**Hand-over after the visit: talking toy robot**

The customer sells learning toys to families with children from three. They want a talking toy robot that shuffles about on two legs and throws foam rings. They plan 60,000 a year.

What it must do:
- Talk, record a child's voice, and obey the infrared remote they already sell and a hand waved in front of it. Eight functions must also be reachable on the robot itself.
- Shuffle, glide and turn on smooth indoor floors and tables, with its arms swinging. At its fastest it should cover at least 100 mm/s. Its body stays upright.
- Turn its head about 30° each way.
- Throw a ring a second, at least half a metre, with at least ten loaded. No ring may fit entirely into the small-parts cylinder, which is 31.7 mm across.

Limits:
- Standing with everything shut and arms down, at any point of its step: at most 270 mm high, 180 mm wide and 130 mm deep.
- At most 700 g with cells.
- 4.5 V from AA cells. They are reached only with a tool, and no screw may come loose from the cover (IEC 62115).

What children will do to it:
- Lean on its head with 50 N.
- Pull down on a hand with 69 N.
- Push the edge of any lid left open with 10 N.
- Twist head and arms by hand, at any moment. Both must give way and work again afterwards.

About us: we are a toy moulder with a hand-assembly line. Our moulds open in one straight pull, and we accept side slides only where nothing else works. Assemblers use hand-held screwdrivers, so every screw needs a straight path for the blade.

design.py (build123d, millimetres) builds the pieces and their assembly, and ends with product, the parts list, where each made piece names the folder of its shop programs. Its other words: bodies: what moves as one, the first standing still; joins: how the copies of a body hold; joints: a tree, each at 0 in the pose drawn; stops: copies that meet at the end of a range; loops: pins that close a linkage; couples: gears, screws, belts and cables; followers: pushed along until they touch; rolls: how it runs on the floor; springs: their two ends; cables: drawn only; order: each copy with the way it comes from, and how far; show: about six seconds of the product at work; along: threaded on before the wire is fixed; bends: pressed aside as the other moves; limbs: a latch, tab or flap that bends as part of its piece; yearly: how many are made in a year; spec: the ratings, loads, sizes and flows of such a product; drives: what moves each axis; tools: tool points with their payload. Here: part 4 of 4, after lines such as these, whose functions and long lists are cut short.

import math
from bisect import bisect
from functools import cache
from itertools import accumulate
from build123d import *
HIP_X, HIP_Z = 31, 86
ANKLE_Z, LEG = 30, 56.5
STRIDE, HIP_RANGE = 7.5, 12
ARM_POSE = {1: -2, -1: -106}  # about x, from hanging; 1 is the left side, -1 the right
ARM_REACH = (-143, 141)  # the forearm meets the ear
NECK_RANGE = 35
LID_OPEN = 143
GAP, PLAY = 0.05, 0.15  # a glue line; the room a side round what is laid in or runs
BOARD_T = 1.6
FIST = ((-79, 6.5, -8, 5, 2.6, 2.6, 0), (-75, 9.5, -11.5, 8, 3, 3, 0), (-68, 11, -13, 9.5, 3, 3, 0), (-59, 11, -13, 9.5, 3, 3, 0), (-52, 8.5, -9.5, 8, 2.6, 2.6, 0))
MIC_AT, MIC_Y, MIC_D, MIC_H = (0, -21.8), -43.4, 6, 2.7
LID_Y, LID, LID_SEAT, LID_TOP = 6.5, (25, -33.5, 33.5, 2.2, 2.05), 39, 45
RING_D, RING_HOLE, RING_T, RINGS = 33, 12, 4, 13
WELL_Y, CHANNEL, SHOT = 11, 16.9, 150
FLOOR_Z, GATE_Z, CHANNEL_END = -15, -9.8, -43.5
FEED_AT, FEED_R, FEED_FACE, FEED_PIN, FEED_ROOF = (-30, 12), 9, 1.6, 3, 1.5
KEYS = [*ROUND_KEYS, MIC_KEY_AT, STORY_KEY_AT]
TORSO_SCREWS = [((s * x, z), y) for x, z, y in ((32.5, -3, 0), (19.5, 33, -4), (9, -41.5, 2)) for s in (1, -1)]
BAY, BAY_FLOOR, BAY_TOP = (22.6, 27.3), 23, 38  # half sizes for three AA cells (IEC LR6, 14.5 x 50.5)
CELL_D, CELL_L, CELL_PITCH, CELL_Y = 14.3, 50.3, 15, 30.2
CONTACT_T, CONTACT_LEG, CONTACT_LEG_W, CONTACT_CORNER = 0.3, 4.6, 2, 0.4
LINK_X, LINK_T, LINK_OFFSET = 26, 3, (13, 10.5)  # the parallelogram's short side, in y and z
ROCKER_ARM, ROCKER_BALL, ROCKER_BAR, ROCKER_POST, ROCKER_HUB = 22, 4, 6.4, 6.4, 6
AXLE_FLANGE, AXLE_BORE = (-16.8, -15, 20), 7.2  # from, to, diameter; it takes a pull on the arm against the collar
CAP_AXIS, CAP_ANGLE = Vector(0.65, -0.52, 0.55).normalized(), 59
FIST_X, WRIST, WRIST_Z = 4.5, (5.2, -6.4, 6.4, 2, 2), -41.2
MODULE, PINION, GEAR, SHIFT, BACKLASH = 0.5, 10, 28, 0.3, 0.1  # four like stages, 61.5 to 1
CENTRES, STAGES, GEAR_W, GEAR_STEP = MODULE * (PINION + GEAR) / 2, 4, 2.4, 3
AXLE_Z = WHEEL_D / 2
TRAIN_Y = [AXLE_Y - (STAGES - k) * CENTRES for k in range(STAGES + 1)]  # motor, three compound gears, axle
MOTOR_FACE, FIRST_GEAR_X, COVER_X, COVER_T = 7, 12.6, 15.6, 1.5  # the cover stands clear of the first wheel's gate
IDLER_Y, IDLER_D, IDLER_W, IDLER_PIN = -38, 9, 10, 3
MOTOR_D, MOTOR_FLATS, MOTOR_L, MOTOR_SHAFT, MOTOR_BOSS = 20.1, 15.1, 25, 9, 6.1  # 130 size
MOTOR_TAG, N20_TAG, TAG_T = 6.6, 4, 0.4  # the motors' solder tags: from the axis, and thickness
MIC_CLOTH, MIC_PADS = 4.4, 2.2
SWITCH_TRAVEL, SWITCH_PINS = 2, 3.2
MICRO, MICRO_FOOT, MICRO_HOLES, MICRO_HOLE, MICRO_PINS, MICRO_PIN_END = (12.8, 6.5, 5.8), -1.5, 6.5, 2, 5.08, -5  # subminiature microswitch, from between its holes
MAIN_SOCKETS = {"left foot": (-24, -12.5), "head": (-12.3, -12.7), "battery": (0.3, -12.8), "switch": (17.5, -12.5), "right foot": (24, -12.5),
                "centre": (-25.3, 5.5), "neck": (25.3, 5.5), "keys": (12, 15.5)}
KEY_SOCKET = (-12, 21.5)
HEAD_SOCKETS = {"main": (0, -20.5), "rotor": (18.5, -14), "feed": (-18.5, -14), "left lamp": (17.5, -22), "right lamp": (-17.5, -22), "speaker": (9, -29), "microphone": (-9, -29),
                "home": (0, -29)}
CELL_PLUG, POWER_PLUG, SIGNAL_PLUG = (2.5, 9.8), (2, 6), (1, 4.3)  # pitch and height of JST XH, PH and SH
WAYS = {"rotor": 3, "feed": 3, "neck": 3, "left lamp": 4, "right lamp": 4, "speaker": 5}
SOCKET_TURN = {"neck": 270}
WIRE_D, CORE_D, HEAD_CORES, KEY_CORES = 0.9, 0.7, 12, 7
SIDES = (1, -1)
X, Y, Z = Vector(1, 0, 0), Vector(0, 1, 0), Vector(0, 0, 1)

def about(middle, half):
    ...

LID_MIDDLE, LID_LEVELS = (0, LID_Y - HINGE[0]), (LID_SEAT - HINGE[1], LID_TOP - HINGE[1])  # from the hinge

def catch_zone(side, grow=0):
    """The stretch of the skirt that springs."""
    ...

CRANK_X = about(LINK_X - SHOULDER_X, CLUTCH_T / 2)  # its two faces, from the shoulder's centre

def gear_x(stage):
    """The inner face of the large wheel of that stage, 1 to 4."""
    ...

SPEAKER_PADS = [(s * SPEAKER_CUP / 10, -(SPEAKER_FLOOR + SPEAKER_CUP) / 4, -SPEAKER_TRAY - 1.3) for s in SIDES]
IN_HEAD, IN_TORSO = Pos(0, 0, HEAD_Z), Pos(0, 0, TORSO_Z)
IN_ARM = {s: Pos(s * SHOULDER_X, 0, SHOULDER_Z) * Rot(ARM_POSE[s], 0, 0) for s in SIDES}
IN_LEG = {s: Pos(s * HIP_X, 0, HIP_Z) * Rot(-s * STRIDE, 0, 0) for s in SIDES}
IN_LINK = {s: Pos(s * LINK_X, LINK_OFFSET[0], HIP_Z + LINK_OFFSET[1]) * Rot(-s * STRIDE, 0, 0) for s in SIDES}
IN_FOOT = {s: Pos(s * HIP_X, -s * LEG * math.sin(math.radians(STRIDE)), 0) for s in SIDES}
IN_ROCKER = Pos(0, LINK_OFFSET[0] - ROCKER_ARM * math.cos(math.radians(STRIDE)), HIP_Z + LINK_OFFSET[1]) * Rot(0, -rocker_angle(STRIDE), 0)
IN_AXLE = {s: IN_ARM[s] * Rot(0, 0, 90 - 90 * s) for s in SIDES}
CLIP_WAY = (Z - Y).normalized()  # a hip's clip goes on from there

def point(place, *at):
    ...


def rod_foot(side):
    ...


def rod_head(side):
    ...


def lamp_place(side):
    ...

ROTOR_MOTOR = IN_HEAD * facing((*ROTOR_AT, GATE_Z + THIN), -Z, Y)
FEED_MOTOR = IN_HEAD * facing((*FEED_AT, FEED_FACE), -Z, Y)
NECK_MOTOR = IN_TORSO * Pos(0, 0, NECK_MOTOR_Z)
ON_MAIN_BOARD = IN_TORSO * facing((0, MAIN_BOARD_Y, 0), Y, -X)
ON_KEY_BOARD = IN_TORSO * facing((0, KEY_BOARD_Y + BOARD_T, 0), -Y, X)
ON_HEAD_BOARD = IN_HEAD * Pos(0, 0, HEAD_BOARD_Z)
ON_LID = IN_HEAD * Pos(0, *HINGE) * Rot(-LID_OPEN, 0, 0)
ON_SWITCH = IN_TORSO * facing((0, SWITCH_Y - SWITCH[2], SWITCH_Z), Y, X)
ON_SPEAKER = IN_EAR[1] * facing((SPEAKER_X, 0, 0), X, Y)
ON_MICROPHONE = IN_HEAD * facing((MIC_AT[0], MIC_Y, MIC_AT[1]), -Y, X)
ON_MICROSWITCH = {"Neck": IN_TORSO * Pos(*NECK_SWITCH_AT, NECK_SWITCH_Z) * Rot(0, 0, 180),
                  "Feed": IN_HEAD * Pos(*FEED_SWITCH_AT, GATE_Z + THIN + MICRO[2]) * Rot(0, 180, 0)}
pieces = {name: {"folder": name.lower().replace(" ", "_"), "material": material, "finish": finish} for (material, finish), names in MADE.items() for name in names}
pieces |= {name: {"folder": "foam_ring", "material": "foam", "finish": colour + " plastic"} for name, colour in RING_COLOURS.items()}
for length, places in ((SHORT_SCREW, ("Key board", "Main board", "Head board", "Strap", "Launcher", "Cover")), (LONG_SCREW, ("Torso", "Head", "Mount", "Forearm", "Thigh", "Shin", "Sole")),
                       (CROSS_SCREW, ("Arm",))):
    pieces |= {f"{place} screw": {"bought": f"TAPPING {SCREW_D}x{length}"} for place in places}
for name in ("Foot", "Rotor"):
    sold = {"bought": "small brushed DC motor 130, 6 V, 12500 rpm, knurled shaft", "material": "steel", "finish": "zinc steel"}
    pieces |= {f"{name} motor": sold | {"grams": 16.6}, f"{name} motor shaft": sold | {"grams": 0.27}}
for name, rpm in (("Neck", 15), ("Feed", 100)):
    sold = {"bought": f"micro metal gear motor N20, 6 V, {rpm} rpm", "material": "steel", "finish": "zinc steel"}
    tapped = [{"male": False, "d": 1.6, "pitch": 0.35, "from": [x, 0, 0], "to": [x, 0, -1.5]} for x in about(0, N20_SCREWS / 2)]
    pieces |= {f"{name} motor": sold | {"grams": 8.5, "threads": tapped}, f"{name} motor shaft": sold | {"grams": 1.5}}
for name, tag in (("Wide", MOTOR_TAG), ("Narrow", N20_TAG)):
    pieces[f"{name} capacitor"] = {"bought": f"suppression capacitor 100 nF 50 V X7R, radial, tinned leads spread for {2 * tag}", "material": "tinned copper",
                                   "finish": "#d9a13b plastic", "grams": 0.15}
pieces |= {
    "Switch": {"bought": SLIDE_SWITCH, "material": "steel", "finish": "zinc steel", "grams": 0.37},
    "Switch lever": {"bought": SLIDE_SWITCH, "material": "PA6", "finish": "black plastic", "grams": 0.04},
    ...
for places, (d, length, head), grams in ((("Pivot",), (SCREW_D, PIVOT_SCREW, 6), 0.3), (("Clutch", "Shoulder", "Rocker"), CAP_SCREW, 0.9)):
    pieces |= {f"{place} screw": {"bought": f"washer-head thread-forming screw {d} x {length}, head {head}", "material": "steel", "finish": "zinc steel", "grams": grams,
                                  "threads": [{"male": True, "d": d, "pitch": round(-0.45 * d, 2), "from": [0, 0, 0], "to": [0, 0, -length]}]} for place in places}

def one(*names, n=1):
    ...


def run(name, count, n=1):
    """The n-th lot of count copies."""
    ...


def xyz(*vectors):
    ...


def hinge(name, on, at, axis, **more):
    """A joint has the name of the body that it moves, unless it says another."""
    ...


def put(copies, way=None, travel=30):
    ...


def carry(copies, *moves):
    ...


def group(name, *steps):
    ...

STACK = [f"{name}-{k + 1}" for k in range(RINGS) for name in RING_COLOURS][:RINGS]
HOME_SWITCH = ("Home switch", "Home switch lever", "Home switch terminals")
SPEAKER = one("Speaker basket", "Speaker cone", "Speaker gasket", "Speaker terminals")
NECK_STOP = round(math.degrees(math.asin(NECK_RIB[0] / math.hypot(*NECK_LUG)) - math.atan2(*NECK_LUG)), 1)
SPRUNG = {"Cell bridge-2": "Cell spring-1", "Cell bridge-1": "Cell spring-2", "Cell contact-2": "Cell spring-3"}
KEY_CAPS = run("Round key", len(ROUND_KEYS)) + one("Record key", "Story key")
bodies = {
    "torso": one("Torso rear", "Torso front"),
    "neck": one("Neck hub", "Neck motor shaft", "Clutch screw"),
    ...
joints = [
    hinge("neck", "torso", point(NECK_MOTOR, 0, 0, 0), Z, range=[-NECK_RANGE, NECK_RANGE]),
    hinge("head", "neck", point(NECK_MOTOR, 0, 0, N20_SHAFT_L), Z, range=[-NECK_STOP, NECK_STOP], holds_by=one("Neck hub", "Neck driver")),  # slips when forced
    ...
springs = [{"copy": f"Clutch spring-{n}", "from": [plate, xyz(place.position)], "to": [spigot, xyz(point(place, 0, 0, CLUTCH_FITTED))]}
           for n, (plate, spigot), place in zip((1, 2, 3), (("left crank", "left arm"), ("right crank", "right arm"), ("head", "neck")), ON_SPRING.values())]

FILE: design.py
loops = [{"between": ["pusher", "feeder"], "type": "slot", "at": xyz(point(IN_HEAD, FEED_AT[0], FEED_AT[1] + FEED_R, FLOOR_Z + RING_T / 2)), "axis": xyz(Z), "along": xyz(X)}]
joins = [
    *[[*one(a, b), "glue"] for a, b in (("Left eye", "Head front"), ("Right eye", "Head front"), ("Mouth", "Head front"), ("Microphone", "Mouth"), ("Chevron", "Crown"),
                                        ("Speaker gasket", "Ear grille"), ("Gesture window", "Torso front"), ("Switch", "Torso rear"), ("Rotor motor", "Magazine"))],
    *[[*one(a, b), "press"] for a, b in (("Hinge pin", "Crown"), ("Rotor", "Rotor motor shaft"), ("Feed crank", "Feed motor shaft"), ("Neck hub", "Neck motor shaft"))],
    *[[*one(a, b, n=n), "press"] for a, b, n in (("Rotor tyre", "Rotor", 1), ("Wheel tyre", "Drive wheel", 1), ("Wheel tyre", "Drive wheel", 2))],  # stretched on
    *[[spring, plate, "solder"] for plate, spring in SPRUNG.items()],
    *[[copy, motor, "solder"] for copy, motor in zip(run("Wide capacitor", 3) + run("Narrow capacitor", 2), run("Foot motor", 2) + one("Rotor motor", "Neck motor", "Feed motor"))],
    *[[copy, "Torso rear-1", "glue"] for copy in run("Cell contact", 2) + run("Cell bridge", 2)],
    ["Home switch-1", "Torso rear-1", "glue"], ["Home switch-2", "Magazine-1", "glue"],
    *[[copy, "Torso rear-1", "press"] for copy in run("Door nut", 2)],
    *[["Key mat-1", copy, "overmould"] for copy in run("Key pill", len(KEYS))],
    *[[upper, lower, "rests"] for lower, upper in zip(STACK[1:], STACK[2:])],
]
couples, drives = [], [
    {"joint": "neck", "by": one("Neck motor", "Neck motor shaft"), "rated": 0.03, "peak": 0.04, "speed": 65},  # the clutch slips at the peak
    {"joint": "feeder", "by": one("Feed motor", "Feed motor shaft"), "rated": 0.022, "peak": 0.09, "speed": 450},
    {"joint": "rotor", "by": one("Rotor motor", "Rotor motor shaft"), "rated": 0.0007, "peak": 0.0027, "speed": 56000},
]
limb_steps = {}
for n, s, side in ((1, 1, "left"), (2, -1, "right")):
    own = lambda *names: one(*names, n=n)
    handed = lambda *names: one(*[f"{side.title()} {name}" for name in names])
    gears, foot, leg, link = run("Compound gear", 3, n), IN_FOOT[s], IN_LEG[s], IN_LINK[s]
    pins, out = own("Short gear pin") + run("Long gear pin", 2, n), X * s
    bodies |= {
        f"{side} hip": handed("thigh inner", "thigh outer") + own("Thigh screw", "Shin left half", "Shin right half", "Knee left half", "Knee right half") + run("Shin screw", 2, n),
        f"{side} ankle": own("Gear frame", "Sole", "Shoe", "Shoe trim", "Gear cover", "Foot motor", "Wide capacitor") + pins + run("Sole screw", 4, n) + run("Cover screw", 2, n),
        f"{side} link": handed("link") + run("Pivot screw", 2, n)[:1], f"{side} rod": own("Arm rod"),
        f"{side} crank": own("Shoulder crank") + run("Pivot screw", 2, n)[1:],
        f"{side} arm": handed("shoulder front", "shoulder rear", "forearm front", "forearm rear")
        + own("Shoulder axle", "Shoulder screw", "Arm screw", "Shoulder cap", "Forearm screw", "Fist left half", "Fist right half"),
        f"{side} wheel": own("Axle", "Axle gear", "Drive wheel", "Wheel tyre"), f"{side} idler": own("Idler"), f"{side} gear 0": own("Foot motor shaft", "Motor pinion"),
        **{f"{side} gear {k + 1}": [gear] for k, gear in enumerate(gears)},
    }
    train = [f"{side} gear {k}" for k in range(STAGES)] + [f"{side} wheel"]
    joints += [
        # The stride comes from the two wheels running in turn
        hinge(f"{side} hip", "torso", leg.position, X, **({"range": [STRIDE - HIP_RANGE, STRIDE + HIP_RANGE], "holds_by": "load"} if s > 0 else {})),
        hinge(f"{side} ankle", f"{side} hip", point(leg, 0, 0, -LEG), X),
        hinge(f"{side} link", "torso", link.position, X),
        hinge(f"{side} rod", f"{side} link", rod_foot(s), X),
        hinge(f"{side} swing", "torso", point(IN_AXLE[s], AXLE_FLANGE[1], 0, 0), X, moves=f"{side} arm"),
        hinge(f"{side} shoulder", f"{side} arm", point(IN_AXLE[s], CRANK_X[1], 0, 0), -X, moves=f"{side} crank", range=[end - ARM_POSE[s] for end in ARM_REACH],
              after={"left hip": 0}, holds_by=own("Shoulder axle", "Shoulder crank")),  # the clutch, which a child poses the arm by
        hinge(f"{side} idler", f"{side} ankle", point(foot, 0, IDLER_Y, IDLER_D / 2), X),
        *[hinge(name, f"{side} ankle", point(foot, gear_x(max(k, 1)), TRAIN_Y[k], AXLE_Z), X) for k, name in enumerate(train)],
    ]
    loops += [
        {"between": [f"{side} link", f"{side} ankle"], "at": xyz(point(link, s * (HIP_X - LINK_X) / 2, 0, -LEG)), "axis": xyz(X)},
        {"between": [f"{side} rod", f"{side} crank"], "at": xyz(rod_head(s)), "axis": xyz(X)},
        {"between": ["rocker", f"{side} link"], "type": "slot", "at": xyz(point(link, 0, -ROCKER_ARM, 0)), "axis": xyz(Y), "along": xyz(IN_ROCKER.x_axis.direction)},
    ]
    toothed = own("Motor pinion") + gears + own("Axle gear")
    couples += [{"follows": train[k], "drive": train[k + 1], "ratio": -GEAR / PINION, "between": toothed[k:k + 2]} for k in reversed(range(STAGES))]
    drives += [{"joint": f"{side} wheel", "by": own("Foot motor", "Foot motor shaft"), "rated": 0.028, "peak": 0.1, "speed": 900}]
    joins += [
        *[[*own(a, b), "glue"] for a, b in (("Ear grille", "Ear ring"), ("Ear lamp", "Ear ring"), ("Fist left half", "Fist right half"), ("Knee left half", "Shin left half"),
                                            ("Knee right half", "Shin right half"), ("Shoe trim", "Shoe"))],
        *[[*own(a, b), "press"] for a, b in (("Motor pinion", "Foot motor shaft"), ("Axle gear", "Axle"), ("Drive wheel", "Axle"))],
        *[[pin, *own("Gear frame"), "press"] for pin in pins],  # a push fit; the cover shuts the pins in
        [*own("Shoulder cap"), *handed("shoulder front"), "glue"],
    ]
    arm_y, cap_way = point(IN_ARM[s], 0, 1, 0) - IN_ARM[s].position, point(IN_ARM[s], s * CAP_AXIS.X, CAP_AXIS.Y, CAP_AXIS.Z) - IN_ARM[s].position
    inner_shin, outer_shin = own("Shin right half", "Shin left half")[::s]
    limb_steps[side] = [
        group(f"{side} wheel", put(own("Drive wheel")), put(own("Wheel tyre"), X, 10), put(own("Axle"), X, 20)),
        group(f"{side} gearbox", put(own("Gear frame")), put(pins, X, 20), put(f"@{side} wheel", -X, 25), put(own("Axle gear"), X, 15), *[put(gear, X, 18) for gear in gears[::-1]],
              put(own("Foot motor", "Foot motor shaft"), -X, 40), put(own("Motor pinion"), X, 10), put(own("Gear cover"), X, 12), put(run("Cover screw", 2, n), X, 10),
              put(own("Wide capacitor"), -X, 10)),
        group(f"{side} foot", put(own("Sole")), put(own("Idler"), Z, 15), put(f"@{side} gearbox", Z, 15), put(own("Shoe"), Z, 40), put(run("Sole screw", 4, n), -Z, 15), put(own("Shoe trim"), Z, 10)),
        group(f"{side} clutch", put(own("Shoulder axle")), *[put(copy, -out, 15) for copy in own("Shoulder crank", "Clutch spring", "Shoulder screw")]),
        group(f"{side} linkage", put(handed("thigh inner")), carry(handed("link"), leg.z_axis.direction * 5.5, out * 30), put(own("Arm rod"), -out, 15), put(f"@{side} clutch", out, 15),
              put(run("Pivot screw", 2, n), -out, 15)),
        group(f"{side} ball", put(handed("shoulder front")), put(handed("shoulder rear"), arm_y, 10), put(own("Shoulder cap"), cap_way, 15)),
        group(f"{side} fist", put(own("Fist left half")), put(own("Fist right half"), -X, 10)),
        group(f"{side} limb", put(handed("forearm front")), put(f"@{side} fist", arm_y), put(f"@{side} ball", arm_y), put(handed("forearm rear"), arm_y), put(own("Forearm screw"), arm_y, 25)),
    ], [
        put(f"@{side} linkage", out, 40), put(own("Hip clip"), CLIP_WAY, 12), put(own("Clip"), Z, 8), put(f"@{side} foot", out, 40),
        put(handed("thigh outer"), out, 20), put(own("Thigh screw"), -X, 25),
        put(inner_shin, -out, 22), put(outer_shin, out, 25), put(run("Shin screw", 2, n), -X, 25), put(own("Knee left half"), X, 20), put(own("Knee right half"), -X, 20),
    ], [
        put(f"@{side} limb", out, 25), put(own("Arm screw"), arm_y, 30),
    ]


def cable(d, colour, *stations):
    """A station is a body, a point and, at an end or in a narrow pass, the direction there."""
    through = []
    for k, (body, at, *way) in enumerate(stations):
        way = way[0] if way else (stations[k + 1][1] - at).normalized() + (at - stations[k - 1][1]).normalized()
        through.append([body, xyz(at), xyz(way.normalized())])
    return {"d": d, "finish": f"{colour} plastic", "through": through}


def ribbon(d, colours, starts, between, ends, apart):
    """Wires that run side by side between their own ends."""
    middle = (len(colours) - 1) / 2
    return [cable(d, colour, *starts[k], *[(body, at + apart * (k - middle), *way) for body, at, *way in between], *ends[k]) for k, colour in enumerate(colours)]


def pair(*way):
    return ribbon(WIRE_D, ("red", "black"), *way)


def plug_row(body, place, at, count, way, step=1):
    """The cores of a JST SH plug."""
    return [[station(body, place, (at[0] + step * SIGNAL_PLUG[0] * (k - (count - 1) / 2), *at[1:]), way)] for k in range(count)]


def station(body, place, at, way=None):
    return (body, point(place, *at), *([point(place, *way) - place.position] if way else []))


def pair_pins(socket):
    """A pair of wires takes the two contacts beside the plug's middle."""
    ways = WAYS.get(socket, 2)
    return ways // 2, ways + 1 - ways // 2


def main_plug(socket, plug):
    (first, last), (pitch, high) = pair_pins(socket), plug
    place = ON_MAIN_BOARD * Pos(*MAIN_SOCKETS[socket]) * Rot(0, 0, SOCKET_TURN.get(socket, 0))
    return [[station("torso", place, (u, 0, BOARD_T + high), Z)] for u in about(0, (last - first) * pitch / 2)]


def head_pair(socket, *way):
    """The red wire takes the lower contact, which is plus; under the board the contacts count toward -x."""
    (x, y), (first, last), (pitch, high) = HEAD_SOCKETS[socket], pair_pins(socket), SIGNAL_PLUG
    return ribbon(WIRE_D, ("black", "red"), [[station("head", ON_HEAD_BOARD, (u, y, -high), -Z)] for u in about(x, (last - first) * pitch / 2)], *way)


in_torso = lambda *at: station("torso", IN_TORSO, at[:3], *at[3:])
in_head = lambda *at: station("head", IN_HEAD, at[:3], *at[3:])
keys_plug = plug_row("torso", ON_MAIN_BOARD, (MAIN_SOCKETS["keys"][0], MAIN_SOCKETS["keys"][1] + 2.5, BOARD_T + 1.5), KEY_CORES, Y, -1)
home_pins = lambda body, name, way: [[station(body, ON_MICROSWITCH[name], (x, MICRO_PIN_END + 1, MICRO[2] / 2 + way * 0.6), -Z * way)] for x in (0, -MICRO_PINS)]
contact_leg = lambda end: in_torso(end * (CONTACT_LEG - CELL_PITCH), BAY_FLOOR - 3.8, end * (BAY[1] - CONTACT_T / 2), Y)
# Rails: three AA cells give 4.5 V through a 3 A plug, a resettable fuse and two P-channel MOSFETs back to back: one blocks cells that lie backwards,
#   and the slide switch pulls down the gate of the other.
#   4.5 V, 3.2 A with every motor stalled: both foot motors (0.75 A each) and the neck motor (0.3 A) on MOSFET bridges, each by its own pair from the main board;
#   the amplifier (0.25 A); and by the head loom, on two cores each way, the head board (1.1 A), where a MOSFET each switches rotor motor (0.75 A), feed motor (0.3 A) and lamps.
#   3.3 V, 0.1 A, from a regulator on the main board: controller, speech memory, the key board with its keys and gesture sensor (flat cable).
#   3.3 V, 5 mA, from a regulator on the head board: the remote's receiver and the microphone. The speaker's pair passes through that board.
#   Inputs: the neck's centre switch by its own pair; the feeder's home switch by a pair to the head board and a core of the loom.
# A toy has no brake, encoder or stop button. Each motor has 100 nF across its tags. Red leads go to plus: a lamp's anode, and the tag
#   that turns the rotor anticlockwise and the feed crank clockwise, seen from above.
# Each lead that crosses the torso's joint lies in a loop, so that it is plugged in with the chest held 50 mm off; likewise under the crown.
cables = [
    cable(WIRE_D, "red", *main_plug("battery", CELL_PLUG)[1], in_torso(-4, 4, -11), in_torso(-15, 9, -11), in_torso(-19, 17, -5), in_torso(-15, 18, 6), in_torso(-17, 7, 11),
          in_torso(-15.5, 9, 21), in_torso(-12.5, 14.5, 26.5), contact_leg(1)),
    cable(WIRE_D, "black", *main_plug("battery", CELL_PLUG)[0], in_torso(1.5, 3, -11), in_torso(-2, 9, -5), in_torso(-12, 13, -4), in_torso(-14, 18.5, -10), in_torso(-3, 19.5, -12.5),
          in_torso(2, 18, -19), in_torso(2.5, 16.5, -27), in_torso(5, 11, -31), in_torso(9.3, 12.5, -29), contact_leg(-1)),
    *pair(main_plug("switch", SIGNAL_PLUG), [in_torso(-16.5, -3, -7), in_torso(-12, -1, 4), in_torso(-9, 7, 10), in_torso(-9, 14.5, 3), in_torso(-6, 16, -8), in_torso(-1.5, 17.5, -17),
                                             in_torso(-1.5, 17, -25), in_torso(-1, 10, -29.5), in_torso(-1, 8, -35.5)],
          [[station("torso", ON_SWITCH, (x, 0, -SWITCH_PINS), Z)] for x in (0, -SWITCH_TRAVEL)], -X),
    *pair(main_plug("neck", SIGNAL_PLUG), [in_torso(-27, 0, 7), in_torso(-28, 13, 9), in_torso(-22, 17.5, 4), in_torso(-15, 11, 0), in_torso(-12, 2, -4), in_torso(-8.5, -2, -8.5)],
          [[in_torso(0, -2, -9), station("torso", NECK_MOTOR, (N20_TAG, 0, -27), Z)], [station("torso", NECK_MOTOR, (-N20_TAG, 0, -27), Z)]], Z),
    *pair(main_plug("centre", SIGNAL_PLUG), [in_torso(28, -2, 7), in_torso(33.5, 4, 6), in_torso(33.5, 12, 5), in_torso(28, 17.5, 5), in_torso(20, 18, 3), in_torso(17, 18, 11),
                                             in_torso(17, 17, 24), in_torso(12, 17, 32)],
          home_pins("torso", "Neck", 1), -Y),
    *ribbon(CORE_D, ["red", "black"] + ["grey"] * (KEY_CORES - 2), keys_plug, [in_torso(KEY_SOCKET[0], -12.5, 29, Z), in_torso(KEY_SOCKET[0], -15.7, 32.2, -Y), in_torso(KEY_SOCKET[0], -18.9, 29, -Z)],
            plug_row("torso", ON_KEY_BOARD, (KEY_SOCKET[0], KEY_SOCKET[1] + 2.5, -1.5), KEY_CORES, -Y), X),
    *ribbon(CORE_D, ["yellow", "yellow", "grey", "black", "black", "red", "red"] + ["grey"] * (HEAD_CORES - 7),
            plug_row("torso", ON_MAIN_BOARD, (*MAIN_SOCKETS["head"], BOARD_T + SIGNAL_PLUG[1]), HEAD_CORES, Z, -1),
            [in_torso(13, 4, -11, Y), in_torso(13, 16, -3, Z), in_torso(13, 6, 4, -Y), in_torso(11, -8.5, 11, Z), in_torso(3, -9, 24),
             in_head(0, -8.3, -47, Z), in_head(0, -8.3, -37.5, Z), in_head(9, -20, -28), in_head(24.2, -37, -18, Z), in_head(24.2, -37, -7, Z), in_head(13, -31, 8)],
            plug_row("head", ON_HEAD_BOARD, (*HEAD_SOCKETS["main"], -SIGNAL_PLUG[1]), HEAD_CORES, Z), X * (CORE_D + GAP)),
    *head_pair("rotor", [in_head(21.5, -11, 21), in_head(23, 4, 19), in_head(25, 19, 15), in_head(31, 18, 6), in_head(34, 6, 9), in_head(32, 1, 17)],
               [[station("head", ROTOR_MOTOR, (x, 1, -MOTOR_L - 2), -Y)] for x in about(0, MOTOR_TAG)], Z),
    *head_pair("feed", [in_head(-20, -15, 14), in_head(-25, -11, 5), in_head(-29, -3, 10), in_head(-26, 1, 20), in_head(-23, 6, 25.5)],
               [[station("head", FEED_MOTOR, (x, 0.9, -26), -Y)] for x in about(0, N20_TAG)], X),
    *head_pair("home", [in_head(-2, -28, 14), in_head(-8, -26, 0), in_head(-17, -17, 2), in_head(-23, -8, 1.5)], home_pins("head", "Feed", -1), -X),
    *head_pair("microphone", [in_head(-16, -34, 6), in_head(-23, -37, -12, -Z), in_head(-15, -34, -23), in_head(-5, -34, -22.5)],
               [[station("head", ON_MICROPHONE, (x, 0, -MIC_H - 0.2), Z)] for x in about(0, MIC_PADS / 2)], X),
    *head_pair("speaker", [in_head(17, -29, 14), in_head(33, -25, 5), in_head(39, -6, 1), in_head(47.5, 1, 0.5, X)],
               [[station("head", ON_SPEAKER, at, Z)] for at in SPEAKER_PADS], Y),
]
for s, side in ((1, "left"), (-1, "right")):
    in_leg = lambda *at: station(f"{side} hip", IN_LEG[s], at[:3], *at[3:])
    in_foot = lambda *at: station(f"{side} ankle", IN_FOOT[s], at[:3], *at[3:])
    tag = lambda y, way: in_foot(MOTOR_FACE - MOTOR_L - 1.5, TRAIN_Y[0] + y, AXLE_Z + 1, way)
    cables += head_pair(f"{side} lamp", [in_head(s * 23, -26, 18.5), in_head(s * 34, -21, 10), in_head(s * 40, -6, 5), in_head(s * 47.5, -1, 5.5, X * s)],
                        [[station("head", lamp_place(s), (x, 0, -4), Z)] for x in about(0, 1.25)], Z)
    cables += pair(main_plug(f"{side} foot", POWER_PLUG),
                   [in_torso(s * 26.3, -2, -9), in_torso(s * 26.3, 7, -1), in_torso(s * 26.3, 17.5, -2), in_torso(s * 28, 16, -12), in_torso(s * 29, 5, -13.5), in_leg(-s * 1.6, -1, 12, -Z),
                    in_leg(s, -5.5, 1), in_leg(s, 0, -11), in_leg(s, 0, -27), in_leg(-1.5, -6.5, -44), in_foot(-3.5, -7.5, 25, -Z)],
                   [[in_foot(-12, -6, 19.5), in_foot(-18, -9.5, 16.5), tag(MOTOR_TAG, -Z)], [in_foot(-11, -12, 20.3), in_foot(-17.5, -22.5, 17.8), tag(-MOTOR_TAG, -Z)]], Y)

CATCHES, ARMS_DOWN = {"left catch": 1, "right catch": -1}, {"left shoulder": 0, "right shoulder": 90}
catch_box = lambda side: catch_zone(side, 0.3).bounding_box()
product = {
    "name": "Educational talking toy robot",
    "yearly": 60000,
    "pieces": pieces, "bodies": bodies, "joins": joins, "joints": joints, "loops": loops, "couples": couples, "drives": drives, "springs": springs, "cables": cables,
    "tools": [{"on": "Magazine-1", "at": xyz(point(IN_HEAD, 0, WELL_Y, FLOOR_Z)), "payload_kg": 0.004}]
    + [{"on": f"Fist left half-{n}", "at": xyz(point(IN_ARM[s], s * FIST_X, 0, FIST[0][0])), "payload_kg": 0} for n, s in enumerate(SIDES, 1)],  # closed fists carry nothing
    "stops": [{"joint": "lid", "at": at, "between": one("Lid", "Crown")} for at in (0, LID_OPEN)]
    + [{"joint": "head", "at": way * NECK_STOP, "between": one("Head rear", "Torso rear")} for way in SIDES]
    + [{"joint": "left hip", "at": STRIDE + way * HIP_RANGE, "between": one("Left link", "Hip shaft")} for way in SIDES],
    "limbs": [{"name": name, "of": "Lid-1", "box": [xyz(catch_box(s).min), xyz(catch_box(s).max)], "range": [0, 4.5],
               "at": xyz(point(ON_LID, s * (LID[0] - 0.7), catch_box(s).max.Y, LID_LEVELS[0])), "axis": xyz(point(ON_LID, 0, 0, -s) - ON_LID.position)} for name, s in CATCHES.items()],
    "followers": [{"joint": name, "between": one("Lid", "Crown"), "toward": -1} for name in CATCHES]
    + [{"joint": joint, "between": [f"Home switch lever-{n}", cam], "toward": -1} for n, joint, cam in ((1, "neck sensor", "Neck driver-1"), (2, "feed sensor", "Feed crank-1"))],
    "bends": [["Key mat-1", copy] for copy in KEY_CAPS],
    "rolls": {"along": [0, -1, 0], "wheels": [[f"{side} {wheel}", f"{name}-{n}"] for n, side in ((1, "left"), (2, "right")) for wheel, name in (("wheel", "Wheel tyre"), ("idler", "Idler"))]},
    "order": [
        *limb_steps["left"][0], *limb_steps["right"][0],
        group("legs", put(one("Hip shaft", "Link shaft")), *limb_steps["left"][1], *limb_steps["right"][1]),
        group("rotor", put("Rotor-1"), put("Rotor tyre-1", Z, 10)),
        group("launcher", put("Magazine-1"), put(one("Feed motor", "Feed motor shaft"), Z, 20), put(run("Feed motor screw", 2), -Z, 20), put("Feed crank-1", -Z, 15),
              put(one(*HOME_SWITCH, n=2), Z, 15),
              put(one("Rotor motor", "Rotor motor shaft"), Z, 25), put("@rotor", -Z, 10), put("Pusher-1", -Z, 10), put("Launcher floor-1", -Z, 10), put(run("Launcher screw", 4), -Z, 10),
              put("Wide capacitor-3", Z, 10), put("Narrow capacitor-2", Z, 10)),
        group("crown", put("Crown-1"), put("Chevron-1", -Z, 20), put("Head board-1", -Z, 15), put(run("Head board screw", 2), -Z, 15), put("Lid-1", Z, 15), put("Hinge pin-1", X, 30)),
        group("face", put("Head front-1"), put(one("Left eye", "Right eye"), Y, 60), put("Mouth-1", Y, 60), put("Microphone-1", Y, 50)),
        group("left grille", put("Ear grille-1"), put(SPEAKER, -X, 10)),
        group("left ear", put("Ear ring-1"), put("Ear lamp-1", X, 10), put("@left grille", X, 10)),
        group("right ear", put("Ear ring-2"), put("Ear lamp-2", -X, 10), put("Ear grille-2", -X, 10)),
        group("neck drive", put(one("Neck motor", "Neck motor shaft")), put("Narrow capacitor-1", -Z, 10), put("Neck hub-1", Z, 12),
              *[put(copy, Z, 15) for copy in ("Neck driver-1", "Clutch spring-3", "Clutch screw-1")]),
        *[group(plate, put(plate), put(spring, Z if spring != "Cell spring-2" else -Z, 5)) for plate, spring in SPRUNG.items()],
        group("head", put("@launcher"), put("@crown", Z, 25), put("@face", -Y, 70), put("@left ear", Y, 70), put("@right ear", Y, 70), put("Head rear-1", Y, 80),
              put(run("Head screw", 4), Y, 70), put("@neck drive", -Z, 20)),
        group("key mat", put(run("Key pill", len(KEYS))), put("Key mat-1", -Y, 10)),
        group("chest", put("Torso front-1"), put("Gesture window-1", Y, 35), put("Sensor hood-1", Y, 35), put(KEY_CAPS, Y, 35), put("@key mat", Y, 35), put("Key board-1", Y, 30),
              put(run("Key board screw", 3), Y, 30), put("Main board-1", Y, 25), put(run("Main board screw", 4), Y, 25)),
        put("Torso rear-1"), put("Cell contact-1", Y, 25), *[put(f"@{plate}", Y, 25) for plate in SPRUNG], put(one("Switch", "Switch lever"), -Y, 35),
        put(run("Door nut", 2), Y, 10), put(one(*HOME_SWITCH), -Y, 30),
        put("@legs", -Y, 90), put("Rocker mount-1", -Y, 30), put(run("Mount screw", 2), -Y, 25), put("Rocker-1", -Y, 30), put("Rocker screw-1", -Y, 20),
        put("@head", -Y, 100), put("Motor strap-1", -Y, 25), put(run("Strap screw", 2), -Y, 25),
        put("@chest", -Y, 60), put(run("Torso screw", len(TORSO_SCREWS)), Y, 45), *limb_steps["left"][2], *limb_steps["right"][2],
        put(run("Cell", 3), Y, 20), put("Battery door-1", Y, 20), put(run("Door screw", 2), Y, 20),  # each is driven through its lip, and stays in the door from then on
        *[put(copy, Z, 65) for copy in STACK],
    ],
    "show": [
        {"move": {"lid": LID_OPEN, "left hip": 0, **ARMS_DOWN}, "seconds": 0.8},
        {"light": True, "move": {"roll": 50, "left hip": STRIDE + HIP_RANGE, "neck": NECK_RANGE, **ARMS_DOWN}, "seconds": 1.1},
        {"move": {"roll": 100, "left hip": STRIDE - HIP_RANGE, "neck": -NECK_RANGE, **ARMS_DOWN}, "seconds": 1.2},
        {"move": {"roll": 140, "left hip": STRIDE, "neck": 0, "left shoulder": -90, "right shoulder": 0}, "seconds": 1},
        {"move": {"rotor": 1080, "feeder": -180, "shot": 2 * FEED_R}, "seconds": 0.8},
        {"move": {"rotor": 2160, "feeder": -360, "shot": SHOT}, "seconds": 0.8},
    ],
    "spec": {
        "grams": 620,
        "volts": 4.5,
        "loads": [  # a child leans on the head, pulls an arm, and pushes the open lid
            {"on": "Crown-1", "newtons": 50, "way": xyz(-Z)}, {"on": "Fist left half-1", "newtons": 69, "way": xyz(-Z)}, {"joint": "lid", "newtons": 10},
        ],
    },
}
